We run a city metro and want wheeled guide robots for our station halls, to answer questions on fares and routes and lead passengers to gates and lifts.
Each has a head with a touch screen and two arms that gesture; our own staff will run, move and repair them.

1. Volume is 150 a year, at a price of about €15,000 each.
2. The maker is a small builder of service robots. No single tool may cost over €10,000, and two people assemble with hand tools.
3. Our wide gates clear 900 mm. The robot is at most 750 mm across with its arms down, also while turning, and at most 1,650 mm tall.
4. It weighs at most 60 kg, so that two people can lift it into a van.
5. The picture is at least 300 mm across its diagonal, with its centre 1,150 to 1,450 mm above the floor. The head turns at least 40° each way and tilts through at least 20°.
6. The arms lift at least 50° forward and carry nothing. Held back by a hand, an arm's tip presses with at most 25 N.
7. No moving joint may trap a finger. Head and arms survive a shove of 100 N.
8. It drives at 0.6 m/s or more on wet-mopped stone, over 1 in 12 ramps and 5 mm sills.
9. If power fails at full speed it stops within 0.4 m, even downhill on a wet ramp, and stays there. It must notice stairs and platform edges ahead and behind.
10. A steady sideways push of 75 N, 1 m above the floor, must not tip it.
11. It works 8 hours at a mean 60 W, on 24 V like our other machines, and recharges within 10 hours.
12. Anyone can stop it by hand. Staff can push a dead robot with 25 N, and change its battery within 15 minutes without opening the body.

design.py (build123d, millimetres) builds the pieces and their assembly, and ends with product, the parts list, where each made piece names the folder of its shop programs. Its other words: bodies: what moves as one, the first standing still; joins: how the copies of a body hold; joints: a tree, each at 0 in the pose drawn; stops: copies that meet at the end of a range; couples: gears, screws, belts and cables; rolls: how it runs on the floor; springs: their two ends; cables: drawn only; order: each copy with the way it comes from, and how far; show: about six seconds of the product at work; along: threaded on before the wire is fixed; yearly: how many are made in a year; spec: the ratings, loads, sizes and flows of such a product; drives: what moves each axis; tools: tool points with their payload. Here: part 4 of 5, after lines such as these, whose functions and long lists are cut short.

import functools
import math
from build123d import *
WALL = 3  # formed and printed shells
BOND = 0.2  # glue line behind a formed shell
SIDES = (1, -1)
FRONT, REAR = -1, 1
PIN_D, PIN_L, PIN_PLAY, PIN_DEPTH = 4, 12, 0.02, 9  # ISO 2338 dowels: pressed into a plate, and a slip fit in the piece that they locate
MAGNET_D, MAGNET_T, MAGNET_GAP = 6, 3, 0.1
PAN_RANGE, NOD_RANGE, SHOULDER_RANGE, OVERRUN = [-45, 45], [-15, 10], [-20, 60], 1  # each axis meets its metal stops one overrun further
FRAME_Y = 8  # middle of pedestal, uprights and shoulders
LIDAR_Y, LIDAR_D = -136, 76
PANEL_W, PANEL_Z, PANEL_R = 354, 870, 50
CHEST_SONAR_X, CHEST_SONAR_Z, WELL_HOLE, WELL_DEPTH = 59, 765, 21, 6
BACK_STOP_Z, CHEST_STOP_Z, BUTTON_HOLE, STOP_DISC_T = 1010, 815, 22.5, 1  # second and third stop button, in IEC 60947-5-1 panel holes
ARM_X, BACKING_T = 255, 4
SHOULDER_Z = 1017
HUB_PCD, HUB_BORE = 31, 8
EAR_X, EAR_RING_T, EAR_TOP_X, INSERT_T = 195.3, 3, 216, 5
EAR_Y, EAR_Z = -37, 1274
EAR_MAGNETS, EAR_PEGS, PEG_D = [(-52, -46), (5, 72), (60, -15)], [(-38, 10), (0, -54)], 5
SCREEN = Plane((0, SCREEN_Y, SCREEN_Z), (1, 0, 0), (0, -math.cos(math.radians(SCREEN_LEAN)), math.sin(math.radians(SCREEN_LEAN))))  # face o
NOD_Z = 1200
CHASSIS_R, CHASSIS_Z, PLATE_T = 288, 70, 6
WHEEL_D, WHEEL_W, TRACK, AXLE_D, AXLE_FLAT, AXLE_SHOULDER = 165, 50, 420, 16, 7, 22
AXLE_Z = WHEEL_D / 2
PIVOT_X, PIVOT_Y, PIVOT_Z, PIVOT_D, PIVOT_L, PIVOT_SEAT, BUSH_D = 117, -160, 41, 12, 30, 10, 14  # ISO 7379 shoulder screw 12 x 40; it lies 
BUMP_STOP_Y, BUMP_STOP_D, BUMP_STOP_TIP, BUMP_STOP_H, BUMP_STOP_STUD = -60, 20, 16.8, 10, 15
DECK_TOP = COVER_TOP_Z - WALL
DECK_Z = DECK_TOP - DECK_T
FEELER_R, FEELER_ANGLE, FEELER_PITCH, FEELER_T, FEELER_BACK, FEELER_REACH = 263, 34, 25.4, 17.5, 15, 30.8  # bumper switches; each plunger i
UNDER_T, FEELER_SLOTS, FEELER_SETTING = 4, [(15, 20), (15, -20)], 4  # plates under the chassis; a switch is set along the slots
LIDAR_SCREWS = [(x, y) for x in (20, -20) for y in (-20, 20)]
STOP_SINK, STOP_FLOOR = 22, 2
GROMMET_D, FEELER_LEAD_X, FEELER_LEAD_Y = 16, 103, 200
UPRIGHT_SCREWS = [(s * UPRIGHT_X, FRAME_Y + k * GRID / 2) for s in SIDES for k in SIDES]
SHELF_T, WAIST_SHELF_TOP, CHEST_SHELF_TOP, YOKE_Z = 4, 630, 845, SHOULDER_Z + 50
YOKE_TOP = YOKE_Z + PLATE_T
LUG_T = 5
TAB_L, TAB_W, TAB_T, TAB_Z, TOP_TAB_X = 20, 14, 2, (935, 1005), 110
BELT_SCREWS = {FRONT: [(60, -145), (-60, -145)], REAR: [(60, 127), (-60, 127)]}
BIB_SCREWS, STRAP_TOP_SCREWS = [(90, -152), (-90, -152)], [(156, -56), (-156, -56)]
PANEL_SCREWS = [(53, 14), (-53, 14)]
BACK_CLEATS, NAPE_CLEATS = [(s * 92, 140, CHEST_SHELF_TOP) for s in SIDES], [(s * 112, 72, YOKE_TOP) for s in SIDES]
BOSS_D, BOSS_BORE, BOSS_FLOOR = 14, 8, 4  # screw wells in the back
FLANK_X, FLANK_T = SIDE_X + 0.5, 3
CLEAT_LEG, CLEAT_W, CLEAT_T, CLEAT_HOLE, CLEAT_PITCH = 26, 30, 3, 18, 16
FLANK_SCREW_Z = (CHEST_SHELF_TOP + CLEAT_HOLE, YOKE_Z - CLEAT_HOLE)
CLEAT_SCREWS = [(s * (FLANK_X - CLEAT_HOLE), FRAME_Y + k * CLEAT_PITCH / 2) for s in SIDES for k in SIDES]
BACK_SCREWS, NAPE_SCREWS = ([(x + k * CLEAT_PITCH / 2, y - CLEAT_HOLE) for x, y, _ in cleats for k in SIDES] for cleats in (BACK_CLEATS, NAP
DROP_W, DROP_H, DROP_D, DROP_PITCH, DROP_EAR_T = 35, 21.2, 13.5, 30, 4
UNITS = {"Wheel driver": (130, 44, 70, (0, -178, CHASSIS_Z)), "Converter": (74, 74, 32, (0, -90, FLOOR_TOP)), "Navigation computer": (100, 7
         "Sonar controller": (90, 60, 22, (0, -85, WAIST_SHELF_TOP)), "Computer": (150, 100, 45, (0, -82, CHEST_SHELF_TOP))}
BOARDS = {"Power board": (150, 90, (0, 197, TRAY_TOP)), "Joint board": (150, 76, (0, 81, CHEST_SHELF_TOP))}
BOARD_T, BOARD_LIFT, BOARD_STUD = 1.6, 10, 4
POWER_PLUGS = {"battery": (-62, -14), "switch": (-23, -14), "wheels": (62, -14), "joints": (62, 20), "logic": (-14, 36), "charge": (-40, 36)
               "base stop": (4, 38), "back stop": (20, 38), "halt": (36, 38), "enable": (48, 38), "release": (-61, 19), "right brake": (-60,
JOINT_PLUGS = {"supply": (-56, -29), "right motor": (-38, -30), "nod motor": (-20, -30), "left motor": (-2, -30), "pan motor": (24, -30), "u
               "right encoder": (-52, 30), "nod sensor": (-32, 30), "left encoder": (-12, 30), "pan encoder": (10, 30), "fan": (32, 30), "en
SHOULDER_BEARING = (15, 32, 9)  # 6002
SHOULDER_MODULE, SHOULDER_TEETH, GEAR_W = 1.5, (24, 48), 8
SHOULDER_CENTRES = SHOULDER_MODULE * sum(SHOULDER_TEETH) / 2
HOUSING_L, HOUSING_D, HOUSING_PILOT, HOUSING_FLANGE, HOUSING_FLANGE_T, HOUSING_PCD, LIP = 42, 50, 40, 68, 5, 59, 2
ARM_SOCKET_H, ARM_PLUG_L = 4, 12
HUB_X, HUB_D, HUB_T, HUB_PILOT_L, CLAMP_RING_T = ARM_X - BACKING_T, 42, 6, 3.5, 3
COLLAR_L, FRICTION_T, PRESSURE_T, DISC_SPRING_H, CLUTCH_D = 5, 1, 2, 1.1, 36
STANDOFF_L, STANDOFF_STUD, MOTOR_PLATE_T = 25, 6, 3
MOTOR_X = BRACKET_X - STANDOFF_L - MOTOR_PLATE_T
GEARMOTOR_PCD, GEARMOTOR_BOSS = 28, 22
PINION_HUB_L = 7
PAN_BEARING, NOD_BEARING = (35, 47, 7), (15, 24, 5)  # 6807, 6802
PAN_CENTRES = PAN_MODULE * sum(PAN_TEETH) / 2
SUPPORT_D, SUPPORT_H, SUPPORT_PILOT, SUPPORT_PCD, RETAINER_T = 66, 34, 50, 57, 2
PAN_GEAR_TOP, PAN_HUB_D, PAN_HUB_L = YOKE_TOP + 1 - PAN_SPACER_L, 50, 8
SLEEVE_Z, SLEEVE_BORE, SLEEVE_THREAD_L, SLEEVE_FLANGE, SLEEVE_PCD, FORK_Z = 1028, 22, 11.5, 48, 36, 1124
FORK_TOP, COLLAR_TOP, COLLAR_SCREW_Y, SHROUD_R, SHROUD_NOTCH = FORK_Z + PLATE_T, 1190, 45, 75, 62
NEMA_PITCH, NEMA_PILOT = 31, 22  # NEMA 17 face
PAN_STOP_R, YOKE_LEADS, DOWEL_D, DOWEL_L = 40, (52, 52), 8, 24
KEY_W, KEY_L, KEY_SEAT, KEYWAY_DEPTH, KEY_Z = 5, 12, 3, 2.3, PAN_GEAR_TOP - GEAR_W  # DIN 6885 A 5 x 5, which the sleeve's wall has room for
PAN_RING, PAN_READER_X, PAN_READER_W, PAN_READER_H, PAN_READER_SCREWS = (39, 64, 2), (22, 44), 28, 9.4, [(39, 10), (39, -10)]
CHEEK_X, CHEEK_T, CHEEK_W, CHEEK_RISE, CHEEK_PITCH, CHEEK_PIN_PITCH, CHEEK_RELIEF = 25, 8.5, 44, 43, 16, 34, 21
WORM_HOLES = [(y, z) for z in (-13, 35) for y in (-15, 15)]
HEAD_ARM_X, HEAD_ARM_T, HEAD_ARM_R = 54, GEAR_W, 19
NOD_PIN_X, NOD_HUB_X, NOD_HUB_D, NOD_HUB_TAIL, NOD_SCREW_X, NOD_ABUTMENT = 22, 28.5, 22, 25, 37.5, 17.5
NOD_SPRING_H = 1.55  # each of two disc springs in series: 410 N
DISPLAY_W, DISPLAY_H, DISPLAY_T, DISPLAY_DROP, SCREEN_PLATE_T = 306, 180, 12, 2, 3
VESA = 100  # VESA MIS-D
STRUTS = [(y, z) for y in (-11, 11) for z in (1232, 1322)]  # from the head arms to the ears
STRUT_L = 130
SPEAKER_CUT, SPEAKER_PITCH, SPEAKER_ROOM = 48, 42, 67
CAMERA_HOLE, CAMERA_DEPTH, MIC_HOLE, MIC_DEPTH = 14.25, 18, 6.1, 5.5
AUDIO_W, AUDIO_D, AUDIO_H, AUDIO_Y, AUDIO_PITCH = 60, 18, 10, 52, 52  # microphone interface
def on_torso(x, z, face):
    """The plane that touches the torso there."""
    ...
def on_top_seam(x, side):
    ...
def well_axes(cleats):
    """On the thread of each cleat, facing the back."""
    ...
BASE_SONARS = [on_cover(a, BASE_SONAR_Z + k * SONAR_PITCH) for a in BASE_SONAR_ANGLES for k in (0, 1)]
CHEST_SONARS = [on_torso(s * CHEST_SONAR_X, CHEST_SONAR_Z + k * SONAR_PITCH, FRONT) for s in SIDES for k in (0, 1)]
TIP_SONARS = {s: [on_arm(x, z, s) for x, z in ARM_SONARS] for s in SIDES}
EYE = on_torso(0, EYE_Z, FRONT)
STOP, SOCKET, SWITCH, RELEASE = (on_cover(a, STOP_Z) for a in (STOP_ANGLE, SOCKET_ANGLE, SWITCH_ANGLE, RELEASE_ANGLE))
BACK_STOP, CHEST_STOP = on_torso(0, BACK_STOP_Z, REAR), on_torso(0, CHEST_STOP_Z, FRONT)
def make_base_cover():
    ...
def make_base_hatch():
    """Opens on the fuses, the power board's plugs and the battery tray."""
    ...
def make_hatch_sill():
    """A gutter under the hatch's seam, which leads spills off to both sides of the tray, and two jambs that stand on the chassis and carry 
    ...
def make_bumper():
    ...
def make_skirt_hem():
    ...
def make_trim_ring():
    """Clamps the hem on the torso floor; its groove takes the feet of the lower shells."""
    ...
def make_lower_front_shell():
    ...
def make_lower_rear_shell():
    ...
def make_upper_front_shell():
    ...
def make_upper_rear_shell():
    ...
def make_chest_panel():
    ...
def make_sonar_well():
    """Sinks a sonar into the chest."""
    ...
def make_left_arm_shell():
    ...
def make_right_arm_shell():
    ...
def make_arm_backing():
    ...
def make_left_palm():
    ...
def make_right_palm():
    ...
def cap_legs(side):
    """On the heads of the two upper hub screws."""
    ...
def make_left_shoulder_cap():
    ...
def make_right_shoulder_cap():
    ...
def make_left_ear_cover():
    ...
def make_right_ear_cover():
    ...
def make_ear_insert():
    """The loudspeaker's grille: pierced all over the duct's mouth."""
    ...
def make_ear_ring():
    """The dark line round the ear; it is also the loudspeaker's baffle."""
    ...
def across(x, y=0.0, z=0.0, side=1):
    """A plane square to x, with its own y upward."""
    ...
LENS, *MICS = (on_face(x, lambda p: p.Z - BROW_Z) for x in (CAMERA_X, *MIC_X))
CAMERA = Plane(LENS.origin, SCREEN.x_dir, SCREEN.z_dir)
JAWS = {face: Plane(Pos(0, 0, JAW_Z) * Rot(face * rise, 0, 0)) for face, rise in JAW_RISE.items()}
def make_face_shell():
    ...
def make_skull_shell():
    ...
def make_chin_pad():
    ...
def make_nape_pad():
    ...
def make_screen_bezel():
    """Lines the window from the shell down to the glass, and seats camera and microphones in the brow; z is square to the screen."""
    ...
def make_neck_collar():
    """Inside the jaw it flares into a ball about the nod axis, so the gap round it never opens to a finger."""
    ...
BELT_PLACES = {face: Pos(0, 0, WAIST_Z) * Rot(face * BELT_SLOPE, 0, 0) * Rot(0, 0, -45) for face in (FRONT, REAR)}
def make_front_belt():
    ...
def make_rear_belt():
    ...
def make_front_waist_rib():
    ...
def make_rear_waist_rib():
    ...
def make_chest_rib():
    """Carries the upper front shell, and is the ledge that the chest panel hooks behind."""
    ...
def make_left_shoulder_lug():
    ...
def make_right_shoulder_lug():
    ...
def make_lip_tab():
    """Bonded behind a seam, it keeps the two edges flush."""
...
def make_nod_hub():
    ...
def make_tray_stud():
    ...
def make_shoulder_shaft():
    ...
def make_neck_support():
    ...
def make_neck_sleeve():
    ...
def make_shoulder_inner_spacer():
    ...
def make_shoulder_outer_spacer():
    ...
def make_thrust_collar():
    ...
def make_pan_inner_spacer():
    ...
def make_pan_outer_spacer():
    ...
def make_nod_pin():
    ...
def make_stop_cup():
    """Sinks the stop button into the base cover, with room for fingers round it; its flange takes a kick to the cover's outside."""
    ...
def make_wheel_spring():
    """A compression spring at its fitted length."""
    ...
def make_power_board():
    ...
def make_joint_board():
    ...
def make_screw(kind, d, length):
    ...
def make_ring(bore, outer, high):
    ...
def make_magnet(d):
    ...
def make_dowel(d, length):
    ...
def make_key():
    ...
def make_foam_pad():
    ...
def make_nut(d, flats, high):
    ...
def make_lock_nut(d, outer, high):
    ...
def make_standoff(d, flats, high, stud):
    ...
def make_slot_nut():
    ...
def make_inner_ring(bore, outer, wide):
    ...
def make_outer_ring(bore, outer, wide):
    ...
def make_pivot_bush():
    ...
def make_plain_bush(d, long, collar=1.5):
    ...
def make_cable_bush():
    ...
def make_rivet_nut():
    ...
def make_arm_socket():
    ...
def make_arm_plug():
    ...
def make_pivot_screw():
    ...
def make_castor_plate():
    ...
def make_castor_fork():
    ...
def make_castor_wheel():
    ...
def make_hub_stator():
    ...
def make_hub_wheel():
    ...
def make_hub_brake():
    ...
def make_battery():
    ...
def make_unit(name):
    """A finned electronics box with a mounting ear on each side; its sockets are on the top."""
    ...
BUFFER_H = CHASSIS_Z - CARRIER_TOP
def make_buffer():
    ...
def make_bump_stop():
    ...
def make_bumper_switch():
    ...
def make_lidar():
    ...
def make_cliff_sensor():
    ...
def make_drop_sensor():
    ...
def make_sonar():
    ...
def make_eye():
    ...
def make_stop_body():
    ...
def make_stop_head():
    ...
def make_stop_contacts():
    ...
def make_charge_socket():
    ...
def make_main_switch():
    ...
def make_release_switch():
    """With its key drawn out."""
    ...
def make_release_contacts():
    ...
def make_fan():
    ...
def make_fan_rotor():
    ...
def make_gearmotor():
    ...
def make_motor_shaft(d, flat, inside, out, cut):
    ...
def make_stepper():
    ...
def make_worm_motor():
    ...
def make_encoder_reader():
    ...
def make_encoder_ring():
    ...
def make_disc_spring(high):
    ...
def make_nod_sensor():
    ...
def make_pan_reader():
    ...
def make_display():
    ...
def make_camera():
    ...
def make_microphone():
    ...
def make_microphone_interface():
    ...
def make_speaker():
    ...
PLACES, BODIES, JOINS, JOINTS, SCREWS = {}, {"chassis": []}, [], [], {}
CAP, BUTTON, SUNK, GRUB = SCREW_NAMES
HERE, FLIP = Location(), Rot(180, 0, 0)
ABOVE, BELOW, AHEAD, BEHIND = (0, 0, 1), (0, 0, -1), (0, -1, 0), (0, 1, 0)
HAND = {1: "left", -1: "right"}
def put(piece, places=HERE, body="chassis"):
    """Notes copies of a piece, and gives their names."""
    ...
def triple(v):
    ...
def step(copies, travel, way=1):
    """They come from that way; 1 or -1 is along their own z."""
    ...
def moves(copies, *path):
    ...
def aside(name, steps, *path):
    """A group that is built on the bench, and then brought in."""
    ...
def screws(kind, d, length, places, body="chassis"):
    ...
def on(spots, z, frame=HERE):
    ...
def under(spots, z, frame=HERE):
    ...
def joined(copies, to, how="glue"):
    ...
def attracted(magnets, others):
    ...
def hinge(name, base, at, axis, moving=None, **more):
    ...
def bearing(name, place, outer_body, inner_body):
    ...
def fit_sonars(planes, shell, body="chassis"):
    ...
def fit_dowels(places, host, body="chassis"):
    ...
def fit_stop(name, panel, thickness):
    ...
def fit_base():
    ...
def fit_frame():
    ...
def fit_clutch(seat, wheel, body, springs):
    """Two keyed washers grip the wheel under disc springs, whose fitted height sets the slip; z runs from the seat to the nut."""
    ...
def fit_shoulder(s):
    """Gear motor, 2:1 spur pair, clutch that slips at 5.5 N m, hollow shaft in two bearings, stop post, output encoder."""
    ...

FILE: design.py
def fit_yoke():
    """The top plate with the pan drive and both shoulder drives."""
    neck, rotor = hinge("head pan", "chassis", (0, 0, YOKE_TOP + SUPPORT_H / 2), ABOVE, "neck", range=PAN_RANGE), hinge("pan pinion", "chassis", (0, PAN_CENTRES, YOKE_TOP), ABOVE)
    seat, mouth, wide, key = YOKE_TOP + 1, YOKE_TOP + SUPPORT_H, PAN_BEARING[2], PAN_BEARING[0] / 2 - KEY_SEAT
    wheel, stepper = Pos(0, 0, PAN_GEAR_TOP) * FLIP, Plane((0, PAN_CENTRES, YOKE_TOP), BEHIND, BELOW)
    pinion = stepper.offset(YOKE_TOP - PAN_GEAR_TOP + GEAR_W + 0.5).location * FLIP
    big, sleeve, top = put("Pan gear", wheel, neck), put("Neck sleeve", Pos(0, 0, FORK_Z) * FLIP, neck), put("Top plate", Pos(0, 0, YOKE_Z))
    bench = [{"put": top}, step(joined(put("Cable bush", Pos(*YOKE_LEADS, YOKE_TOP)), top, "snap"), 12),
             step(put("Cleat", [Plane((s * FLANK_X, FRAME_Y, YOKE_Z), (s, 0, 0), BELOW) for s in SIDES]), 20), screws(CAP, 4, 8, under(CLEAT_SCREWS, YOKE_Z - CLEAT_T)),
             step(put("Cleat", [Plane(p, BEHIND, ABOVE) for p in NAPE_CLEATS]), 20), screws(CAP, 4, 8, on(NAPE_SCREWS, YOKE_TOP + CLEAT_T)),
             step(put("Pan encoder reader", Pos(0, 0, YOKE_Z)), 20, -1), screws(CAP, 3, 10, on(PAN_READER_SCREWS, YOKE_TOP)),
             step(put("Pan motor", stepper) + put("Pan motor shaft", stepper, rotor), 30, -1), screws(CAP, 3, 10, under(STEPPER_SCREWS, YOKE_Z)),
             step(put("Pan pinion", pinion, rotor), 20, -1), screws(GRUB, 3, 5, pinion * across(2 + 5, 0, GEAR_W + 1 + PINION_HUB_L / 2).location, rotor),
             step(put("Neck support", Pos(0, 0, YOKE_TOP - 4)), 60), step(bearing("Pan bearing", Pos(0, 0, seat), "chassis", neck), 50),
             step(put("Pan outer spacer", Pos(0, 0, seat + wide)), 50), step(put("Pan inner spacer", Pos(0, 0, seat + wide), neck), 50),
             step(bearing("Pan bearing", Pos(0, 0, mouth - wide), "chassis", neck), 30), step(put("Bearing retainer", Pos(0, 0, mouth)), 20),
             screws(CAP, 4, 45, on(circle_of(SUPPORT_PCD), mouth + RETAINER_T)), step(sleeve, 100, -1),
             step(joined(put("Neck cable bush", Pos(0, 0, SLEEVE_Z) * FLIP, neck), sleeve), 10),
             step(put("Pan inner spacer", Pos(0, 0, PAN_GEAR_TOP), neck), 50, -1), step(put("Pan key", Plane((key, 0, KEY_Z), ABOVE, (1, 0, 0)), neck), 10),
             *aside("pan gear", [{"put": big}, step(joined(put("Pan encoder ring", Pos(0, 0, PAN_GEAR_TOP), neck), big), 10),
                                 step(joined(put("Stop dowel", wheel * Pos(0, PAN_STOP_R, GEAR_W - DOWEL_L), neck), big, "press"), 15, -1)], (0, 0, -40)),
             step(put("Sleeve nut", wheel * Pos(0, 0, GEAR_W + PAN_HUB_L), neck), 20),
             screws(GRUB, 4, 6, wheel * across(key + KEY_W + 6, 0, GEAR_W + PAN_HUB_L / 2).location, neck), *fit_shoulder(1), *fit_shoulder(-1)]
    return [*aside("yoke", bench, (0, 0, 120)), screws(CAP, 8, 25, on(UPRIGHT_SCREWS, YOKE_TOP))]


def fit_shells():
    steps = []
    for face, word in ((FRONT, "front"), (REAR, "rear")):
        shell, rib, belt = put(f"Lower {word} shell"), put(f"{word.title()} waist rib"), put(f"{word.title()} belt", BELT_PLACES[face])
        bench = [{"put": shell}, step(joined(rib, shell), 220, (0, -face, 0)), step(joined(joined(belt, rib), shell), 60, ABOVE)]
        if face == FRONT:
            bench += [step(joined(put("Infrared eye", EYE.offset(BOND / 2)), shell), 25)]
        steps += [*aside(f"lower {word}", bench, (0, 0, 8), (0, 260 * face, 0)),
                  step(screws(CAP, 4, 10, on(BELT_SCREWS[face], WAIST_SHELF_TOP + LUG_T))["put"], CHEST_SHELF_TOP - WAIST_SHELF_TOP + 60)]
    back, front, panel = put("Upper rear shell"), put("Upper front shell"), put("Chest panel")
    tabs = put("Lip tab", [on_torso(s * PANEL_W / 2, z, FRONT).offset(-WALL - TAB_T - BOND) for s in SIDES for z in TAB_Z])
    chest = [{"put": front}, step(joined(put("Chest rib") + put("Left shoulder lug") + put("Right shoulder lug"), front), 220, BEHIND), step(joined(tabs, front), 220, BEHIND)]
    for p in CHEST_SONARS:
        well = joined(put("Sonar well", p), front)
        chest += [step(well, 20), *fit_sonars([p.offset(-WELL_DEPTH)], well)]
    chest += [step(put("Stop button disc", CHEST_STOP), 20), *fit_stop("chest stop button", CHEST_STOP.offset(STOP_DISC_T), STOP_DISC_T + WALL + 0.2)]
    keepers = put("Lip tab", [on_top_seam(TOP_TAB_X, s).offset(-WALL - TAB_T - BOND) for s in SIDES])  # under the rear shell, they keep the panel down on its hook
    lid = [{"put": panel}, step(joined(put("Panel spine"), panel), 240, BEHIND), moves(joined(keepers, panel), (0, 0, -5), (0, 60, 0))]
    rear = [{"put": back}, step(joined(put("Back rib") + put("Nape rib"), back), 200, AHEAD), step(put("Stop button disc", BACK_STOP), 20),
            *fit_stop("back stop button", BACK_STOP.offset(STOP_DISC_T), STOP_DISC_T + WALL + 0.3)]
    return [*steps, *aside("upper front", chest, (0, -260, 0)), screws(CAP, 4, 10, on(BIB_SCREWS, CHEST_SHELF_TOP + LUG_T) + on(STRAP_TOP_SCREWS, YOKE_TOP + LUG_T)),
            *aside("chest panel", lid, (0, 0, 6), (0, -260, 0)), screws(CAP, 4, 10, on(PANEL_SCREWS, YOKE_TOP + LUG_T)),
            *aside("upper rear", rear, (0, 260, 0)), step(screws(CAP, 3, 10, [p.offset(BOSS_FLOOR) for p in well_axes(BACK_CLEATS + NAPE_CLEATS)])["put"], 60)]


def fit_arm(s):
    hand, body = HAND[s].title(), f"{HAND[s]} arm"
    hub = across(s * ARM_X, FRAME_Y, SHOULDER_Z, s).location
    shell, backing = put(f"{hand} arm shell", HERE, body), put("Arm backing", across(s * (ARM_X - BACKING_T / 2) - BACKING_T / 2, FRAME_Y, SHOULDER_Z), body)
    bench = [{"put": shell}, *fit_sonars(TIP_SONARS[s], shell, body), step(joined(backing, shell), 20, (-s, 0, 0)), step(joined(put(f"{hand} palm", HERE, body), shell), 20, (-s, 0, 0))]
    bolts, cap = screws(CAP, 4, 12, on(circle_of(HUB_PCD), CLAMP_RING_T, hub), body), put(f"{hand} shoulder cap", HERE, body)
    magnets = attracted(joined(put("Small magnet", cap_legs(s), body), cap), bolts["put"])
    return [step(put(f"{hand} flank panel", across(s * FLANK_X, side=s)), 30), screws(SUNK, 3, 8, [across(s * (FLANK_X + FLANK_T), FRAME_Y, z, s) for z in FLANK_SCREW_Z]),
            *aside(f"{HAND[s]} flipper", bench, (60 * s, 0, 0)), step(put("Arm clamp ring", hub, body), 60),
            bolts, step(put("Arm plug", across(s * (HUB_X + HUB_PILOT_L + ARM_SOCKET_H), FRAME_Y, SHOULDER_Z, s), body), 50),
            *aside(f"{HAND[s]} cap", [{"put": cap}, step(magnets, 8, -1)], (60 * s, 0, 0))]


def fit_ear(s):
    ring_x = s * (EAR_X + EAR_RING_T / 2) - EAR_RING_T / 2
    ring, baffle = put("Ear ring", across(ring_x, EAR_Y, EAR_Z), "head"), across(s * (EAR_X + EAR_RING_T), EAR_Y, EAR_Z, s).location
    corners = square(SPEAKER_PITCH, SPEAKER_PITCH)
    fixed, loose = (put("Small magnet", [across(s * x, EAR_Y + y, EAR_Z + z, s) for y, z in EAR_MAGNETS], "head") for x in (EAR_X, EAR_X + EAR_RING_T + MAGNET_GAP))
    bench = [{"put": ring}, step(joined(fixed, ring), 8), step(put("Loudspeaker", baffle, "head"), 40), screws(CAP, 3, 8, on(corners, 1, baffle), "head"), step(put("Nut M3", under(corners, -EAR_RING_T, baffle), "head"), 8)]
    cover = put(f"{HAND[s].title()} ear cover", across(s * (EAR_X + EAR_RING_T), EAR_Y, EAR_Z), "head")
    insert = joined(put("Ear insert", across(s * (EAR_TOP_X + INSERT_T / 2) - INSERT_T / 2, EAR_Y, EAR_Z), "head"), cover)
    return [*aside(f"{HAND[s]} ear", bench, (50 * s, 0, 0)), screws(BUTTON, 4, 12, [across(s * (EAR_X + EAR_RING_T), y, z, s) for y, z in STRUTS], "head"),
            *aside(f"{HAND[s]} ear cover", [{"put": cover}, step(insert, 20, (s, 0, 0)), step(attracted(joined(loose, cover), fixed), 8, -1)], (30 * s, 0, 0))]


def fit_head():
    def out(s, x):
        return across(s * x, 0, NOD_Z, s).location
    head, screen = hinge("head nod", "neck", (0, 0, NOD_Z), (1, 0, 0), "head", range=NOD_RANGE), SCREEN.location
    seat, back = CHEEK_FACE_X - NOD_BEARING[2], -DISPLAY_T - SCREEN_PLATE_T
    base = put("Fork base", Pos(0, 0, FORK_Z), "neck")
    fork = [{"put": base}, step(joined(put("Neck cable bush", Pos(0, 0, FORK_TOP), "neck"), base), 10),
            fit_dowels(on(CHEEK_PINS, FORK_Z), base, "neck"), fit_dowels(under(SLEEVE_PINS, FORK_TOP), base, "neck"),
            step(put("Fork cheek", [out(s, CHEEK_X) for s in SIDES], "neck"), 20, ABOVE), screws(CAP, 4, 16, under(CHEEK_SCREWS, FORK_Z), "neck")]
    for k, s in enumerate(SIDES, 1):
        rings = bearing("Nod bearing", out(s, seat), "neck", head)
        joined(rings[:1], [f"Fork cheek-{k}"], "press")
        fork.append(step(rings, 12))
    pin, middle = put("Nod pin", out(-1, NOD_PIN_X), head), HEAD_ARM_X + HEAD_ARM_T / 2
    left, right = (put("Head arm", across(s * middle - HEAD_ARM_T / 2, 0, NOD_Z), head) for s in SIDES)
    steps = [*aside("fork", fork, (0, 0, 60)), screws(CAP, 4, 12, on(circle_of(SLEEVE_PCD), FORK_TOP), "neck"),
             step(put("Neck collar", Pos(0, 0, FORK_TOP), "neck"), 130), screws(CAP, 4, 10, on(TAPS["fork"][4], FORK_TOP + 4), "neck"),
             moves(put("Nod motor", out(1, CHEEK_X), "neck") + put("Nod motor shaft", out(1, CHEEK_X), head), (-16, 0, 0), (0, 0, 80)),
             screws(CAP, 4, 14, on(WORM_HOLES, CHEEK_T, out(1, CHEEK_X)), "neck"),
             step(put("Nod sensor", out(-1, CHEEK_X), "neck"), 130, ABOVE), screws(CAP, 4, 14, on(WORM_HOLES[:2], CHEEK_T, out(-1, CHEEK_X)), "neck"),
             *aside("nod pin", [{"put": pin}, step(joined(put("Sensor magnet", out(-1, NOD_PIN_X), head), pin), 8, -1)], (-30, 0, 0)),
             step(put("Nod hub", out(1, NOD_HUB_X), head), 30), screws(GRUB, 4, 8, Plane((NOD_SCREW_X, NOD_HUB_D / 2, NOD_Z), z_dir=BEHIND), head),
             *fit_clutch(out(1, NOD_CLUTCH_X), left, head, [("Nod disc spring", -NOD_SPRING_H), ("Nod disc spring", NOD_SPRING_H)]),  # slips at 3.3 N m, under the worm's rating
             step(put("Nod stop bar", on(STOP_BARS[:1], 0, out(1, -HEAD_ARM_X)), head), 60, AHEAD), step(put("Nod stop bar", on(STOP_BARS[1:], 0, out(1, -HEAD_ARM_X)), head), 60, BEHIND),
             screws(CAP, 5, 16, on(STOP_BARS, HEAD_ARM_T, out(1, HEAD_ARM_X)), head), step(right, 30, (-1, 0, 0)),
             screws(CAP, 5, 16, under(STOP_BARS, -HEAD_ARM_T, out(1, -HEAD_ARM_X)), head), screws(GRUB, 4, 10, Plane((-middle, NOD_BEARING[0] / 2 + 10, NOD_Z), z_dir=BEHIND), head)]
    face = put("Face shell", HERE, head)
    bench = [{"put": face}, step(joined(put("Screen bezel", SCREEN, head), face), 160, BEHIND), step(joined(put("Camera", CAMERA, head), face), 25),
             *(step(joined(put("Microphone", p, head), face), 12) for p in MICS), step(joined(put("Chin pad", JAWS[FRONT], head), face), 30, BELOW)]
    skull = put("Skull shell", HERE, head)
    nape = [{"put": skull}, step(joined(put("Nape pad", JAWS[REAR], head), skull), 30, BELOW)]
    carrier = [{"put": put("Screen plate", SCREEN.offset(back), head)}, step(put("Microphone interface", SCREEN.offset(back), head), 15, -1), screws(SUNK, 3, 8, on(AUDIO_SCREWS, -DISPLAY_T, screen), head)]
    return [*steps, *aside("screen plate", carrier, SCREEN.z_dir * 40), screws(SUNK, 3, 12, on(PLATE_ARM_SCREWS, -DISPLAY_T, screen), head),
            step(put("Display", SCREEN, head), 30), screws(CAP, 4, 8, under(square(VESA, VESA), back, screen), head),
            *(step(put("Head strut", [across(s * (HEAD_ARM_X + HEAD_ARM_T), y, z, s) for y, z in STRUTS], head), 12) for s in SIDES),
            *aside("face", bench, (0, -200, 0)), *aside("skull", nape, (0, 150, 0)), *fit_ear(1), *fit_ear(-1)]


ORDER = [*fit_base(), *fit_frame(), *fit_yoke(), *fit_shells(), *fit_arm(1), *fit_arm(-1), *fit_head()]


# ---------------------------------------------------------------- cables

def lead(d, *way, finish="black rubber"):
    """A cable along straight runs with round corners. A name in the way says which body carries the points after it."""
    body, points = "chassis", []
    for item in way:
        if isinstance(item, str):
            body = item
        else:
            points.append((body, Vector(item)))
    marks = []
    for k, ((a_body, a), (b_body, b)) in enumerate(zip(points, points[1:])):
        first, last, along = k == 0, k == len(points) - 2, (b - a).normalized()
        corner = min(4 * d, (b - a).length * (0.9 if first or last else 0.48))
        marks += [[a_body, triple(a if first else a + along * corner), triple(along)], [b_body, triple(b if last else b - along * corner), triple(along)]]
    return {"d": d, "finish": finish, "through": marks}


def pair(d, half, *way):
    """Two cores side by side."""
    return [lead(d, *(p if isinstance(p, str) else Vector(p) + Vector(half) * s for p in way), finish=finish) for s, finish in ((1, "red plastic"), (-1, "black plastic"))]


def plug(board, name, rise):
    """A socket on a board, and the point above it where its cable turns."""
    x, y, z = BOARDS[board][2]
    u, v = (POWER_PLUGS if board == "Power board" else JOINT_PLUGS)[name]
    return [(x + u, y + v, z + BOARD_LIFT + BOARD_T + lift) for lift in (0, rise)]


def socket(unit, u, edge, rise=30):
    """The point above a socket on the top of a bought box, and the socket."""
    _, d, h, (x, y, z) = UNITS[unit]
    return [(x + u, y + edge * (d / 2 - 7), z + h + lift) for lift in (rise, 0)]


def tail(plane, depth, run=22):
    return [plane.origin - plane.z_dir * depth, plane.origin - plane.z_dir * (depth + run)]


def riser(x, y, low, high):
    return [(x, y, low), (x, y, high)]


def on_display(u, v, run=22, depth=9):
    return [SCREEN.from_local_coords((u, v, -DISPLAY_T - depth - lift)) for lift in (run, 0)]


def looms():
    power, joint = functools.partial(plug, "Power board"), functools.partial(plug, "Joint board")
    attic, red, grey = DECK_Z - 7, {"finish": "red plastic"}, {"finish": "grey plastic"}  # attic: between loom guard and deck
    usb = Vector(joint("usb", 6)[1])
    cables = [
        *pair(4, (3.6, 0, 0), (-62, 118, 140), *power("battery", 47)[::-1]),
        *pair(3.5, (2.8, 0, 0), *tail(SWITCH, 27), *power("switch", 34)[::-1]),
        lead(5, *tail(SOCKET, 19, 66), (-10, 200, 130), *power("charge", 40)[::-1]),
        lead(4, *tail(STOP, STOP_SINK + 47), (-100, 170, 150), *power("base stop", 60)[::-1], **red),
        lead(4, *power("back stop", 83), *riser(-28, 14, attic, 960), *tail(BACK_STOP, 47, 16)[::-1], **red),
        lead(4, *tail(Plane(BACK_STOP.location * Pos(-7, 0)), 47, 16), *riser(-6, 14, 950, 780), *tail(CHEST_STOP, 47, 16)[::-1], **red),  # the chest button is in series with the back one
        lead(4, *tail(RELEASE.shift_origin(RELEASE.from_local_coords((-10, 0, 0))), 45), *power("release", 54)[::-1], **red),
        lead(3, *power("halt", 50), (178, 130, 150), (178, -110, 150), *socket("Wheel driver", 61, 1, 16), **red),
        lead(7, *power("wheels", 67), (168, 110, 166), (168, -70, 166), *socket("Wheel driver", 51, 1, 30), **red),
        lead(5, *power("logic", 83), *riser(-17, 14, attic, 432), *socket("Converter", -20, 1, 39), **red),
        lead(5, *power("joints", 83), *riser(28, 14, attic, 905), *joint("supply", 48)[::-1], **red),
        lead(3, *power("enable", 83), *riser(17, 14, attic, 915), *joint("enable", 58)[::-1], **grey),
        lead(4, *socket("Wheel driver", -13, 1, 36)[::-1], *riser(-17, 2, attic, 445), *socket("Navigation computer", -36, -1, 49), **grey),
        lead(4, (0, LIDAR_Y, DECK_TOP), (0, LIDAR_Y, attic), *riser(-6, 2, attic, 455), *socket("Navigation computer", -10, 1, 59)),
        lead(3, *tail(EYE, 16), (-48, -30, 470), *socket("Navigation computer", -42, 1, 74), **grey),
        lead(4, *socket("Converter", 30, 1)[::-1], (45, 8, 425), *socket("Navigation computer", 42, -1), **red),
        lead(5, *socket("Converter", -30, -1, 100)[::-1], *riser(-17, -2, 510, 925), *socket("Computer", -40, 1, 35), **red),
        lead(5, *socket("Navigation computer", 6, -1, 80)[::-1], *riser(6, 18, 510, 925), *socket("Computer", 12, 1, 35), finish="blue plastic"),
        lead(4, *socket("Sonar controller", -8, 1)[::-1], *riser(-6, 18, 682, 520), *socket("Navigation computer", -8, -1, 90)),
        lead(4, usb, usb + (-40, 0, 0), usb + (-40, 0, 60), (0, 50, usb.Z + 60), *socket("Computer", 50, 1, 33)),
        *pair(1.5, (1.25, 0, 0), *joint("fan", 30), (120, 75, 880), (165, 58, 853), (165, FRAME_Y + 30, 853)),
        lead(4, *joint("pan motor", 90), (44, 84, 975), (44, 84, 1030), (*YOKE_LEADS, 1048), (*YOKE_LEADS, 1112), (21.15, 58, 1112)),
        lead(2, *joint("pan encoder", 100), (56, 90, 975), (58, 90, 1062), (58, 0, 1062), (PAN_READER_X[1], 0, 1062), **grey),
        lead(3, *joint("nod motor", 90), *riser(-4, 6, 985, 1030), "neck", (-4, 6, 1150), (-4, 49, 1182), (8.5, 49, NOD_Z + 118), (8.5, 10.4, NOD_Z + 118), (8.5, 10.4, NOD_Z + 100), **red),
        lead(2, *joint("nod sensor", 100), *riser(-7, 0, 995, 1030), "neck", (-7, 0, 1145), (-20, 0, 1165), (-20, 0, NOD_Z - 18), **grey),
        lead(7, *socket("Computer", -4, 1, 60)[::-1], *riser(2, -3, 990, 1030), "neck", (2, -3, 1146), (-4, -48, 1180), "head", (-8, -48, 1225), *on_display(-8, -24, 36))]
    for s in SIDES:
        hand, arm, y = HAND[s], f"{HAND[s]} arm", FRAME_Y + s * SHOULDER_CENTRES
        (upper, lower), axle = TIP_SONARS[s], AXLE_Z + AXLE_SHOULDER / 2
        front, rear = ([*(p.from_local_coords((-FEELER_BACK - run, 0, UNDER_T + FEELER_T / 2)) for run in (0, 12)), *riser(s * FEELER_LEAD_X, math.copysign(FEELER_LEAD_Y, p.origin.Y), 56, 152)]
                       for p in FEELERS if p.origin.X * s > 0)
        cables += [
            lead(6, f"{hand} suspension", *riser(s * 160, 0, axle, 125), "chassis", (s * 160, -100, 125), (s * 135, -180, 166), *socket("Wheel driver", s * 50, -1, 26)),
            lead(3, f"{hand} suspension", *riser(s * 172, 0, axle, 114), "chassis", (s * 172, 130, 114), *power(f"{hand} brake", 26)[::-1]),
            lead(2, *front, *socket("Wheel driver", s * 61, -1, 12), **grey),
            lead(2, *rear, (s * 151, 120, 154), (s * 151, -120, 154), *socket("Wheel driver", s * 40, -1, 14), **grey),
            lead(3, *joint(f"{hand} motor", 85), (s * 32, y, 975), (s * 32, y, SHOULDER_Z), (s * (MOTOR_X - 98.5), y, SHOULDER_Z), **red),
            lead(3, *joint(f"{hand} encoder", 80), (s * 130, 70, 950), *riser(s * (ENCODER_X + 3), 52, 960, SHOULDER_Z), (s * (ENCODER_X + 3), FRAME_Y + HOUSING_D / 2, SHOULDER_Z), **grey),
            lead(3, *socket("Sonar controller", s * 40, 1, 45)[::-1], *riser(s * 30, 3, 710, SHOULDER_Z - 50), (s * 50, FRAME_Y - s * 42, 975), (s * 112, FRAME_Y - s * 42, 985),
                 (s * 125, FRAME_Y, SHOULDER_Z), arm, (s * (HUB_X + HUB_PILOT_L - 8), FRAME_Y, SHOULDER_Z), **grey),
            lead(3, arm, *tail(across(s * (HUB_X + HUB_PILOT_L), FRAME_Y, SHOULDER_Z, -s), ARM_SOCKET_H + ARM_PLUG_L, 12), (s * (ARM_X + 14), -20, 800), *tail(upper, 11, 9)[::-1], **grey),
            lead(1.5, arm, *tail(lower, 11, 7), *tail(upper, 11, 7)[::-1], **grey),
            *pair(1.5, (0, 0, 1), "head", (s * (EAR_X + EAR_RING_T - 32), EAR_Y, EAR_Z), (s * 22, EAR_Y, EAR_Z), *on_display(s * 16, -10))]
    for k, p in enumerate(CLIFFS):
        s, way = math.copysign(1, p.origin.X), tail(p, PLATE_T + 2, 58)
        if p.origin.Y > 0:  # low, under the battery tray's way out
            way = [*tail(p, PLATE_T + 2, 7.8), (s * 97, 262, 85.8), (s * 97, 216, 85), (s * 140, 212, 95), (s * 156, 120, 142), (s * 156, -110, 142)]
        cables.append(lead(2, *way, *socket("Wheel driver", s * (14 + 8 * (k % 3)), -1, 14 + 4 * (k % 3)), **grey))
    for p in HANGERS:
        s, face = (math.copysign(1, c) for c in tuple(p.x_dir)[:2])
        lane, y, u = (23, -4, 27) if face == FRONT else (34, 16, 41)
        top = [p.from_local_coords(DROP_SEAT.from_local_coords((0, DROP_H / 2 + run, DROP_D / 2))) for run in (0, 18)]
        cables.append(lead(2, *top, (s * 92, face * 138, 300), *riser(s * 92, face * 84, 330, 412), *riser(s * lane, y, 412, attic + 3.5), *socket("Wheel driver", s * u, 1, 39.5), **grey))
    for k, lane in enumerate((-28, 6, 17)):
        lower, upper = BASE_SONARS[2 * k:2 * k + 2]
        cables += [lead(3, *tail(upper, 11, 50), (lane * 2, -135, attic), *riser(lane, -2, attic, 676), *socket("Sonar controller", lane, 1, 24), **grey),
                   lead(2, *tail(lower, 11, 10), *tail(upper, 11, 10)[::-1], **grey)]
    cables += [lead(2, *tail(p, 11 + WELL_DEPTH, 30), *socket("Sonar controller", u, -1, 50), **grey) for p, u in zip(CHEST_SONARS, (35, 22, -35, -22))]
    for mic, u in zip(MICS, (-18, -9, 0)):
        cables += pair(1.2, (0.9, 0, 0), "head", *tail(mic, MIC_DEPTH, 52), *on_display(u, AUDIO_Y, 14, SCREEN_PLATE_T + AUDIO_H))
    return [*cables, lead(3, "head", *on_display(14, AUDIO_Y, 18, SCREEN_PLATE_T + AUDIO_H)[::-1], *on_display(-6, 26), **grey),
            lead(3, "head", *tail(CAMERA, CAMERA_DEPTH, 40), *on_display(9, 34), **grey)]


def copies(piece, shape=None):
    shape = make_screw(*SCREWS[piece]) if shape is None else shape
    return [place * shape for place in PLACES[piece]]


if __name__ == "__main__":
    assembly = Compound(children=[
        *copies("Chassis plate", make_chassis_plate()),  # Chassis plate
        *copies("Cable bush", make_cable_bush()),  # Cable bush
        *copies("Locating dowel", make_dowel(PIN_D, PIN_L)),  # Locating dowel
        *copies("Castor plate", make_castor_plate()),  # Castor plate
        *copies("Castor fork", make_castor_fork()),  # Castor fork
        *copies("Castor wheel", make_castor_wheel()),  # Castor wheel
        *copies("Swing arm", make_swing_arm()),  # Swing arm
        *copies("Twist beam", make_twist_beam()),  # Twist beam
        *copies("Bump stop", make_bump_stop()),  # Bump stop
        *copies("Pivot bush", make_pivot_bush()),  # Pivot bush
        *copies("Hub motor stator", make_hub_stator()),  # Hub motor stator
        *copies("Hub motor brake", make_hub_brake()),  # Hub motor brake
        *copies("Hub motor wheel", make_hub_wheel()),  # Hub motor wheel
        *copies("Axle clamp", make_axle_clamp()),  # Axle clamp
        *copies("Pivot block", make_pivot_block()),  # Pivot block
        *copies("Pivot screw", make_pivot_screw()),  # Pivot screw
        *copies("Switch plate", make_switch_plate()),  # Switch plate
        *copies("Bumper switch", make_bumper_switch()),  # Bumper switch
        *copies("Bumper", make_bumper()),  # Bumper
        *copies("Rivet nut M4", make_rivet_nut()),  # Rivet nut M4
        *copies("Bumper carrier", make_bumper_carrier()),  # Bumper carrier
        *copies("Rubber buffer", make_buffer()),  # Rubber buffer
        *copies("Cliff sensor", make_cliff_sensor()),  # Cliff sensor
        *copies("Cover rib", make_cover_rib()),  # Cover rib
        *copies("Driver plate", make_driver_plate()),  # Driver plate
        *copies("Wheel driver", make_unit("Wheel driver")),  # Wheel driver
        *copies("Tray stud", make_tray_stud()),  # Tray stud
        *copies("Deck post", make_deck_post()),  # Deck post
        *copies("Wheel spring", make_wheel_spring()),  # Wheel spring
        *copies("Deck", make_deck()),  # Deck
        *copies("Loom bush", make_loom_bush()),  # Loom bush
        *copies("Spring guide", make_spring_guide()),  # Spring guide
        *copies("Lidar", make_lidar()),  # Lidar
        *copies("Loom guard", make_loom_guard()),  # Loom guard
        *copies("Base cover", make_base_cover()),  # Base cover
        *copies("Hatch sill", make_hatch_sill()),  # Hatch sill
        *copies("Nut M4", make_nut(4, 7, 3.2)),  # Nut M4
        *copies("Lip tab", make_lip_tab()),  # Lip tab
        *copies("Sonar", make_sonar()),  # Sonar
        *copies("Stop cup", make_stop_cup()),  # Stop cup
        *copies("Stop button body", make_stop_body()),  # Stop button body
        *copies("Stop button head", make_stop_head()),  # Stop button head
        *copies("Stop button nut", make_lock_nut(22, 29, 6)),  # Stop button nut
        *copies("Stop button contacts", make_stop_contacts()),  # Stop button contacts
        *copies("Stop button disc", make_ring(BUTTON_HOLE, 60, STOP_DISC_T)),  # Stop button disc
        *copies("Charge socket", make_charge_socket()),  # Charge socket
        *copies("Socket nut", make_nut(16, 19, 3)),  # Socket nut
        *copies("Main switch", make_main_switch()),  # Main switch
        *copies("Switch nut", make_nut(20, 23, 3)),  # Switch nut
        *copies("Release switch", make_release_switch()),  # Release switch
        *copies("Release switch nut", make_lock_nut(22, 28.6, 5)),  # Release switch nut
        *copies("Release switch contacts", make_release_contacts()),  # Release switch contacts
        *copies("Battery strap", make_battery_strap()),  # Battery strap
        *copies("Foam pad", make_foam_pad()),  # Foam pad
        *copies("Battery tray", make_battery_tray()),  # Battery tray
        *copies("Battery", make_battery()),  # Battery
        *copies("Board standoff", make_standoff(3, 5.5, BOARD_LIFT, BOARD_STUD)),  # Board standoff
        *copies("Power board", make_power_board()),  # Power board
        *copies("Base hatch", make_base_hatch()),  # Base hatch
        *copies("Pedestal foot", make_pedestal_foot()),  # Pedestal foot
        *copies("Pedestal tube", make_pedestal_tube()),  # Pedestal tube
        *copies("Torso floor", make_torso_floor()),  # Torso floor
        *copies("Sensor hanger", make_sensor_hanger()),  # Sensor hanger
        *copies("Drop sensor", make_drop_sensor()),  # Drop sensor
        *copies("Upright", make_upright()),  # Upright
        *copies("Skirt hem", make_skirt_hem()),  # Skirt hem
        *copies("Trim ring", make_trim_ring()),  # Trim ring
        *copies("Converter", make_unit("Converter")),  # Converter
        *copies("Navigation computer", make_unit("Navigation computer")),  # Navigation computer
        *copies("Slot nut", make_slot_nut()),  # Slot nut
        *copies("Shelf angle", make_shelf_angle()),  # Shelf angle
        *copies("Waist shelf", make_waist_shelf()),  # Waist shelf
        *copies("Sonar controller", make_unit("Sonar controller")),  # Sonar controller
        *copies("Chest shelf", make_chest_shelf()),  # Chest shelf
        *copies("Computer", make_unit("Computer")),  # Computer
        *copies("Joint board", make_joint_board()),  # Joint board
        *copies("Fan", make_fan()),  # Fan
        *copies("Fan rotor", make_fan_rotor()),  # Fan rotor
        *copies("Cleat", make_cleat()),  # Cleat
        *copies("Pan gear", make_pan_gear()),  # Pan gear
        *copies("Neck sleeve", make_neck_sleeve()),  # Neck sleeve
        *copies("Top plate", make_top_plate()),  # Top plate
        *copies("Pan encoder reader", make_pan_reader()),  # Pan encoder reader
        *copies("Pan encoder ring", make_ring(*PAN_RING)),  # Pan encoder ring
        *copies("Pan key", make_key()),  # Pan key
        *copies("Pan motor", make_stepper()),  # Pan motor
        *copies("Pan motor shaft", make_motor_shaft(5, 4.5, 7, 24, 15)),  # Pan motor shaft
        *copies("Pan pinion", make_pan_pinion()),  # Pan pinion
        *copies("Neck support", make_neck_support()),  # Neck support

        *copies("Pan bearing outer ring", make_outer_ring(*PAN_BEARING)),  # Pan bearing outer ring
        *copies("Pan bearing inner ring", make_inner_ring(*PAN_BEARING)),  # Pan bearing inner ring
        *copies("Pan outer spacer", make_pan_outer_spacer()),  # Pan outer spacer
        *copies("Pan inner spacer", make_pan_inner_spacer()),  # Pan inner spacer
        *copies("Bearing retainer", make_bearing_retainer()),  # Bearing retainer
        *copies("Neck cable bush", make_plain_bush(SLEEVE_BORE, PLATE_T)),  # Neck cable bush
        *copies("Small magnet", make_magnet(MAGNET_D)),  # Small magnet
        *copies("Stop dowel", make_dowel(DOWEL_D, DOWEL_L)),  # Stop dowel
        *copies("Sleeve nut", make_lock_nut(35, 52, 8)),  # Sleeve nut
        *copies("Shoulder shaft", make_shoulder_shaft()),  # Shoulder shaft
        *copies("Motor plate", make_motor_plate()),  # Motor plate
        *copies("Shoulder motor", make_gearmotor()),  # Shoulder motor
        *copies("Shoulder motor shaft", make_motor_shaft(8, 7, 7, 20, 15)),  # Shoulder motor shaft
        *copies("Shoulder pinion", make_shoulder_pinion()),  # Shoulder pinion
        *copies("Shoulder bracket", make_shoulder_bracket()),  # Shoulder bracket
        *copies("Shoulder housing", make_shoulder_housing()),  # Shoulder housing
        *copies("Shoulder bearing outer ring", make_outer_ring(*SHOULDER_BEARING)),  # Shoulder bearing outer ring
        *copies("Shoulder bearing inner ring", make_inner_ring(*SHOULDER_BEARING)),  # Shoulder bearing inner ring
        *copies("Shoulder outer spacer", make_shoulder_outer_spacer()),  # Shoulder outer spacer
        *copies("Shoulder inner spacer", make_shoulder_inner_spacer()),  # Shoulder inner spacer
        *copies("Shoulder retainer", make_shoulder_retainer()),  # Shoulder retainer
        *copies("Arm stop post", make_arm_stop_post()),  # Arm stop post
        *copies("Encoder reader", make_encoder_reader()),  # Encoder reader
        *copies("Encoder ring", make_encoder_ring()),  # Encoder ring
        *copies("Thrust collar", make_thrust_collar()),  # Thrust collar
        *copies("Shoulder gear", make_shoulder_gear()),  # Shoulder gear
        *copies("Pressure washer", make_pressure_washer()),  # Pressure washer
        *copies("Friction disc", make_ring(15.2, CLUTCH_D, FRICTION_T)),  # Friction disc
        *copies("Disc spring", make_disc_spring(DISC_SPRING_H)),  # Disc spring
        *copies("Clutch nut", make_lock_nut(15, 25, 5)),  # Clutch nut
        *copies("Arm cable bush", make_plain_bush(HUB_BORE, PLATE_T)),  # Arm cable bush
        *copies("Arm socket", make_arm_socket()),  # Arm socket
        *copies("Arm plug", make_arm_plug()),  # Arm plug
        *copies("Motor standoff", make_standoff(4, 7, STANDOFF_L, STANDOFF_STUD)),  # Motor standoff
        *copies("Lower front shell", make_lower_front_shell()),  # Lower front shell
        *copies("Front waist rib", make_front_waist_rib()),  # Front waist rib
        *copies("Front belt", make_front_belt()),  # Front belt
        *copies("Infrared eye", make_eye()),  # Infrared eye
        *copies("Lower rear shell", make_lower_rear_shell()),  # Lower rear shell
        *copies("Rear waist rib", make_rear_waist_rib()),  # Rear waist rib
        *copies("Rear belt", make_rear_belt()),  # Rear belt
        *copies("Upper rear shell", make_upper_rear_shell()),  # Upper rear shell
        *copies("Upper front shell", make_upper_front_shell()),  # Upper front shell
        *copies("Chest rib", make_chest_rib()),  # Chest rib
        *copies("Left shoulder lug", make_left_shoulder_lug()),  # Left shoulder lug
        *copies("Right shoulder lug", make_right_shoulder_lug()),  # Right shoulder lug
        *copies("Sonar well", make_sonar_well()),  # Sonar well
        *copies("Back rib", make_back_rib()),  # Back rib
        *copies("Nape rib", make_nape_rib()),  # Nape rib
        *copies("Chest panel", make_chest_panel()),  # Chest panel
        *copies("Panel spine", make_panel_spine()),  # Panel spine
        *copies("Left arm shell", make_left_arm_shell()),  # Left arm shell
        *copies("Arm backing", make_arm_backing()),  # Arm backing
        *copies("Left palm", make_left_palm()),  # Left palm
        *copies("Left shoulder cap", make_left_shoulder_cap()),  # Left shoulder cap
        *copies("Left flank panel", make_left_flank_panel()),  # Left flank panel
        *copies("Arm clamp ring", make_arm_clamp_ring()),  # Arm clamp ring
        *copies("Right arm shell", make_right_arm_shell()),  # Right arm shell
        *copies("Right palm", make_right_palm()),  # Right palm
        *copies("Right shoulder cap", make_right_shoulder_cap()),  # Right shoulder cap
        *copies("Right flank panel", make_right_flank_panel()),  # Right flank panel
        *copies("Fork base", make_fork_base()),  # Fork base
        *copies("Fork cheek", make_fork_cheek()),  # Fork cheek
        *copies("Nod bearing outer ring", make_outer_ring(*NOD_BEARING)),  # Nod bearing outer ring
        *copies("Nod bearing inner ring", make_inner_ring(*NOD_BEARING)),  # Nod bearing inner ring
        *copies("Nod pin", make_nod_pin()),  # Nod pin
        *copies("Head arm", make_head_arm()),  # Head arm
        *copies("Neck collar", make_neck_collar()),  # Neck collar
        *copies("Nod motor", make_worm_motor()),  # Nod motor
        *copies("Nod motor shaft", make_motor_shaft(8, 7, 33, 15, 12)),  # Nod motor shaft
        *copies("Nod sensor", make_nod_sensor()),  # Nod sensor
        *copies("Sensor magnet", make_magnet(MAGNET_D)),  # Sensor magnet
        *copies("Nod hub", make_nod_hub()),  # Nod hub
        *copies("Nod disc spring", make_disc_spring(NOD_SPRING_H)),  # Nod disc spring
        *copies("Nod stop bar", make_nod_stop_bar()),  # Nod stop bar
        *copies("Face shell", make_face_shell()),  # Face shell
        *copies("Screen bezel", make_screen_bezel()),  # Screen bezel
        *copies("Camera", make_camera()),  # Camera
        *copies("Microphone", make_microphone()),  # Microphone
        *copies("Screen plate", make_screen_plate()),  # Screen plate
        *copies("Microphone interface", make_microphone_interface()),  # Microphone interface
        *copies("Display", make_display()),  # Display
        *copies("Head strut", make_standoff(4, 8, STRUT_L, 8)),  # Head strut
        *copies("Skull shell", make_skull_shell()),  # Skull shell
        *copies("Chin pad", make_chin_pad()),  # Chin pad
        *copies("Nape pad", make_nape_pad()),  # Nape pad
        *copies("Ear ring", make_ear_ring()),  # Ear ring
        *copies("Loudspeaker", make_speaker()),  # Loudspeaker
        *copies("Nut M3", make_nut(3, 5.5, 2.4)),  # Nut M3
        *copies("Left ear cover", make_left_ear_cover()),  # Left ear cover
        *copies("Ear insert", make_ear_insert()),  # Ear insert
        *copies("Right ear cover", make_right_ear_cover()),  # Right ear cover
        *copies("Button screw M6x8"),  # Button screw M6x8
        *copies("Cap screw M6x20"),  # Cap screw M6x20
        *copies("Cap screw M4x10"),  # Cap screw M4x10
        *copies("Cap screw M2x6"),  # Cap screw M2x6
        *copies("Countersunk screw M4x25"),  # Countersunk screw M4x25
        *copies("Button screw M4x16"),  # Button screw M4x16
        *copies("Countersunk screw M6x12"),  # Countersunk screw M6x12
        *copies("Countersunk screw M4x12"),  # Countersunk screw M4x12
        *copies("Cap screw M6x16"),  # Cap screw M6x16
        *copies("Cap screw M4x6"),  # Cap screw M4x6
        *copies("Cap screw M4x14"),  # Cap screw M4x14
        *copies("Countersunk screw M6x20"),  # Countersunk screw M6x20
        *copies("Cap screw M3x12"),  # Cap screw M3x12
        *copies("Button screw M4x10"),  # Button screw M4x10
        *copies("Cap screw M3x6"),  # Cap screw M3x6
        *copies("Cap screw M8x25"),  # Cap screw M8x25
        *copies("Cap screw M8x16"),  # Cap screw M8x16
        *copies("Cap screw M5x12"),  # Cap screw M5x12
        *copies("Cap screw M4x8"),  # Cap screw M4x8
        *copies("Cap screw M4x20"),  # Cap screw M4x20
        *copies("Cap screw M3x10"),  # Cap screw M3x10
        *copies("Set screw M3x5"),  # Set screw M3x5
        *copies("Cap screw M4x45"),  # Cap screw M4x45
        *copies("Set screw M4x8"),  # Set screw M4x8
        *copies("Cap screw M3x8"),  # Cap screw M3x8
        *copies("Set screw M4x6"),  # Set screw M4x6
        *copies("Cap screw M5x10"),  # Cap screw M5x10
        *copies("Cap screw M4x12"),  # Cap screw M4x12
        *copies("Countersunk screw M3x8"),  # Countersunk screw M3x8
        *copies("Cap screw M4x16"),  # Cap screw M4x16
        *copies("Cap screw M5x16"),  # Cap screw M5x16
        *copies("Set screw M4x10"),  # Set screw M4x10
        *copies("Countersunk screw M3x12"),  # Countersunk screw M3x12
        *copies("Button screw M4x12"),  # Button screw M4x12
    ])


# ---------------------------------------------------------------- the product

PINK, WHITE, BLACK = "#e9afba paint", "#f2f2f2 paint", "black plastic"
MADE = {
    ("ABS", PINK): ["Base cover", "Base hatch", "Left arm shell", "Right arm shell", "Face shell", "Skull shell"],
    ("ABS", WHITE): ["Skirt hem", "Lower front shell", "Lower rear shell", "Upper front shell", "Upper rear shell", "Chest panel"],
    ("ABS", "white plastic"): ["Lip tab"],
    ("ABS", BLACK): ["Left flank panel", "Right flank panel", "Ear ring", "Loom guard"],
    ("foam", "#e9afba plastic"): ["Chin pad", "Nape pad"],
    ("PA12", BLACK): ["Ear insert"],
    ("HDPE", "#e9afba plastic"): ["Bumper"],
    ("PA12", PINK): ["Screen bezel", "Left ear cover", "Right ear cover", "Neck collar", "Left palm", "Right palm", "Trim ring", "Stop cup"],
    ("PA12", WHITE): ["Front belt", "Rear belt", "Left shoulder cap", "Right shoulder cap", "Sonar well"],
    ("PA12", "grey plastic"): ["Front waist rib", "Rear waist rib", "Chest rib", "Left shoulder lug", "Right shoulder lug", "Panel spine", "Back rib", "Nape rib", "Loom bush", "Hatch sill"],
    ("aluminium 6061-T6", "aluminium"): ["Chassis plate", "Deck", "Waist shelf", "Chest shelf", "Top plate", "Motor plate", "Arm clamp ring", "Bearing retainer", "Fork base", "Screen plate",
                                         "Head arm", "Deck post", "Swing arm", "Fork cheek", "Shoulder housing", "Neck support", "Neck sleeve", "Pan gear",
                                         "Shoulder inner spacer", "Shoulder outer spacer", "Pan inner spacer", "Pan outer spacer", "Spring guide", "Thrust collar", "Nod pin", "Nod stop bar",
                                         "Battery tray", "Tray stud", "Driver plate", "Switch plate", "Twist beam"],
    ("aluminium 6061-T6", "black paint"): ["Arm backing"],
    ("aluminium 5052-H32", "aluminium"): ["Battery strap", "Cover rib", "Sensor hanger"],
    ("aluminium 6063-T6", "aluminium"): ["Upright", "Shelf angle"],
    ("mild steel S235", "black paint"): ["Pedestal foot", "Pedestal tube", "Torso floor", "Bumper carrier"],
    ("mild steel S235", "zinc steel"): ["Axle clamp", "Cleat", "Shoulder bracket", "Shoulder retainer"],
    ("steel C45", "blackened steel"): ["Shoulder shaft", "Shoulder gear", "Shoulder pinion", "Pan pinion", "Nod hub", "Pressure washer", "Pivot block", "Arm stop post"],
    ("spring steel", "steel"): ["Wheel spring"],
    ("FR4", "green plastic"): ["Power board", "Joint board"],
}


def thread(d, pitch, start, end, spots=((0, 0),), male=False):
    return [{"male": male, "d": d, "pitch": pitch, "from": [x, y, start], "to": [x, y, end]} for x, y in spots]


def bought(name, material, finish, grams, threads=None):
    return {"bought": name, "material": material, "finish": finish, "grams": grams, **({"threads": threads} if threads else {})}


CASTOR = "apparatus castor on a 60 mm square plate, grey 50 mm wheel, 40 kg"
HUB_MOTOR = "brushless hub motor 24 V 150 W, 165 x 50 tyre, 4 N m (10 peak), with Hall sensors, encoder and spring-applied 4 N m brake"
STOP_BUTTON = "mushroom emergency stop switch for a 22.3 hole, turn to release, two NC contacts"
KEY_SWITCH = "key-operated switch for a 22.3 hole, 1 NO and 1 NC, 10 A, key captive when turned"
GEARMOTOR = "DC motor 24 V with planetary gearbox, 36 round, 60 rpm, 3 N m"
STEPPER = "hybrid stepper motor, 42 square (NEMA 17), 1.5 A, 0.55 N m"
WORM_MOTOR = "DC motor 24 V with self-locking worm gearbox 5840, 10 rpm, 3.5 N m"
ENCODER = "hollow-shaft absolute magnetic encoder 50, bore 15, 12 bit, PWM output, 5 V"
CHARGE_SOCKET, MAIN_SWITCH, FAN = "GX16 panel socket, 3 pole, 7 A", "round panel switch M20, 30 V 20 A", "fan 60 x 60 x 15, 24 V 1.5 W"
DISC_SPRING = "disc spring DIN 2093 C, 31.5 x 16.3 x 0.8, free height 1.85, 690 N"
PAN_BALL_BEARING = "sealed ball bearing 6807-2RS, 35 x 47 x 7"
BOUGHT = {
    "Castor plate": bought(CASTOR, "zinc steel", "zinc steel", 86), "Castor fork": bought(CASTOR, "zinc steel", "zinc steel", 93), "Castor wheel": bought(CASTOR, "rubber", "grey", 33),
    "Hub motor stator": bought(HUB_MOTOR, "steel", "steel", 1500), "Hub motor wheel": bought(HUB_MOTOR, "aluminium", "black rubber", 1400),
    "Hub motor brake": bought(HUB_MOTOR, "steel", "zinc steel", 450),
    "Pivot bush": bought("flanged composite bush 12 x 14 x 12", "bronze", "bronze", 5),
    "Pivot screw": bought("shoulder screw 12 x 40, M10, 12.9", "steel", "blackened steel", 61, thread(10, 1.5, -PIVOT_L - PIVOT_SEAT, -PIVOT_L - PIVOT_SEAT - 16, male=True)),
    "Battery": bought("lithium-ion battery pack 24 V 25 Ah with protection board and thermistor", "ABS", "blue plastic", 4200),
    "Wheel driver": bought("two-channel brushless servo driver 24 V, 2 x 15 A, CAN, with a high-side brake output and stop inputs", "aluminium", "black paint", 430),
    "Converter": bought("DC-DC converter 24 V to 12 V, 8 A, fused", "aluminium", "aluminium", 280),
    "Navigation computer": bought("fanless navigation computer with inertial sensor and CAN, 12 V 7 W", "aluminium", "dark grey paint", 350),
    "Sonar controller": bought("ultrasonic ranging controller, 8 channels, USB 5 V 1 W", "ABS", BLACK, 90),
    "Computer": bought("fanless box computer with Wi-Fi, 12 V 12 W", "aluminium", "dark grey paint", 800),
    "Rubber buffer": bought("rubber buffer mount 20 x 40 M6, two tapped holes", "rubber NR", "black rubber", 28, thread(6, 1, 0, 8) + thread(6, 1, BUFFER_H, BUFFER_H - 8)),
    "Bump stop": bought("tapered rubber bump stop 20 x 10 on an M6 stud, 55 Shore A", "rubber", "black rubber", 9, thread(6, 1, 0, -BUMP_STOP_STUD, male=True)),
    "Bumper switch": bought("basic snap switch 49 x 24 x 17.5 with overtravel plunger: trips after 0.4, overtravel 5.5, 15 A", "PBT", BLACK, 38),
    "Drop sensor": bought("time-of-flight range sensor 35 x 21 x 13.5, 0.2 to 8 m, 100 Hz, with a switching output, 5 V 0.35 W", "PC", BLACK, 5),
    "Release switch": bought(KEY_SWITCH, "zinc alloy", "chrome", 30, thread(22, 1.5, -2, -16, male=True)),
    "Release switch nut": bought(KEY_SWITCH, "pa6", "grey plastic", 2.5, thread(22, 1.5, 0, 5)), "Release switch contacts": bought(KEY_SWITCH, "pa6", "grey plastic", 31),
    "Lidar": bought("2D laser scanner 76 x 41, 12 m, USB 5 V 2 W", "ABS", BLACK, 190, thread(3, 0.5, 0, 6, LIDAR_SCREWS)),
    "Sonar": bought("ultrasonic transducer, 14 mm barrel with a 16 mm lip, 40 kHz", "aluminium", "#2b2b2d paint", 3),
    "Infrared eye": bought("infrared multi-zone range sensor, 60 degree field, 12 mm barrel with a lip, 5 V", "PC", BLACK, 4),
    "Cliff sensor": bought("infrared distance switch 45 x 13 x 13.5, trips at 100 mm, 5 V", "ABS", BLACK, 5),
    "Stop button body": bought(STOP_BUTTON, "pa6", BLACK, 14, thread(22, 1.5, -13, -0.5, male=True)), "Stop button head": bought(STOP_BUTTON, "pa6", "red plastic", 14),
    "Stop button nut": bought(STOP_BUTTON, "pa6", "grey plastic", 4, thread(22, 1.5, 0, 6)), "Stop button contacts": bought(STOP_BUTTON, "pa6", "grey plastic", 28),
    "Stop button disc": bought("yellow backing disc 60 for an emergency stop", "PC", "yellow plastic", 3),
    "Charge socket": bought(CHARGE_SOCKET, "zinc", "nickel", 10, thread(16, 1, -14, 0, male=True)), "Socket nut": bought("panel nut M16 x 1", "brass", "nickel", 3, thread(16, 1, 0, 3)),
    "Main switch": bought(MAIN_SWITCH, "pa6", BLACK, 12, thread(20, 1, -18, 0, male=True)), "Switch nut": bought("panel nut M20 x 1", "brass", "nickel", 4, thread(20, 1, 0, 3)),
    "Board standoff": bought("brass board pillar M3, 10 high, with stud", "brass", "brass", 2, thread(3, 0.5, 0, -BOARD_STUD, male=True) + thread(3, 0.5, BOARD_LIFT, BOARD_LIFT - 6.75)),
    "Motor standoff": bought("brass pillar M4, 25 high, with stud", "brass", "brass", 9, thread(4, 0.7, 0, -STANDOFF_STUD, male=True) + thread(4, 0.7, STANDOFF_L, STANDOFF_L - 9)),
    "Head strut": bought("aluminium pillar M4, 130 high, with stud", "aluminium", "aluminium", 19, thread(4, 0.7, 0, -8, male=True) + thread(4, 0.7, STRUT_L, STRUT_L - 9)),
    "Cable bush": bought("snap-in nylon cable bush for a 16 mm hole", "pa6", BLACK, 0.6), "Neck cable bush": bought("flanged nylon bush for a 22 mm hole", "pa6", BLACK, 0.8),
    "Arm cable bush": bought("slit flanged nylon bush for an 8 mm hole", "pa6", BLACK, 0.3),
    "Arm socket": bought("round sensor socket M5, 3 pole, on a lead whose plug is 6.5 across", "brass", "nickel", 4, thread(5, 0.5, ARM_SOCKET_H, -1)),
    "Arm plug": bought("round sensor plug M5, 3 pole, moulded on its lead", "pa6", BLACK, 1, thread(5, 0.5, 0, -ARM_SOCKET_H, male=True)),
    "Rivet nut M4": bought("blind rivet nut M4, flat head, sheet 0.5-3, steel", "zinc steel", "zinc steel", 1.4, thread(4, 0.7, -5.5, -10)),
    "Slot nut": bought("slide-in T nut M5 with spring ball, slot 8", "steel", "zinc steel", 7, thread(5, 0.8, -0.6, -6.6)),
    "Fan": bought(FAN, "PBT", BLACK, 28), "Fan rotor": bought(FAN, "PBT", BLACK, 14),
    "Shoulder motor": bought(GEARMOTOR, "steel", "steel", 397, thread(3, 0.5, 0, -7, circle_of(GEARMOTOR_PCD))), "Shoulder motor shaft": bought(GEARMOTOR, "steel C45", "steel", 11),
    "Pan motor": bought(STEPPER, "steel", "black paint", 366, thread(3, 0.5, 0, -4.5, square(NEMA_PITCH, NEMA_PITCH))), "Pan motor shaft": bought(STEPPER, "stainless steel 303", "ground steel", 4),
    "Nod motor": bought(WORM_MOTOR, "zinc alloy", "zinc alloy", 390, thread(4, 0.7, 0, -6, WORM_HOLES)), "Nod motor shaft": bought(WORM_MOTOR, "steel", "steel", 19),
    "Encoder reader": bought(ENCODER, "aluminium", "black paint", 20), "Encoder ring": bought(ENCODER, "steel", "steel", 20),
    "Shoulder bearing outer ring": {"bought": "BEARING 6002"}, "Shoulder bearing inner ring": {"bought": "BEARING 6002"},
    "Nod bearing outer ring": {"bought": "BEARING 6802"}, "Nod bearing inner ring": {"bought": "BEARING 6802"},
    "Pan bearing outer ring": bought(PAN_BALL_BEARING, "bearing steel 100Cr6", "steel", 18), "Pan bearing inner ring": bought(PAN_BALL_BEARING, "bearing steel 100Cr6", "steel", 11),
    "Friction disc": bought("clutch friction disc 36 x 15 x 1", "phenolic laminate", "brown plastic", 1.5),
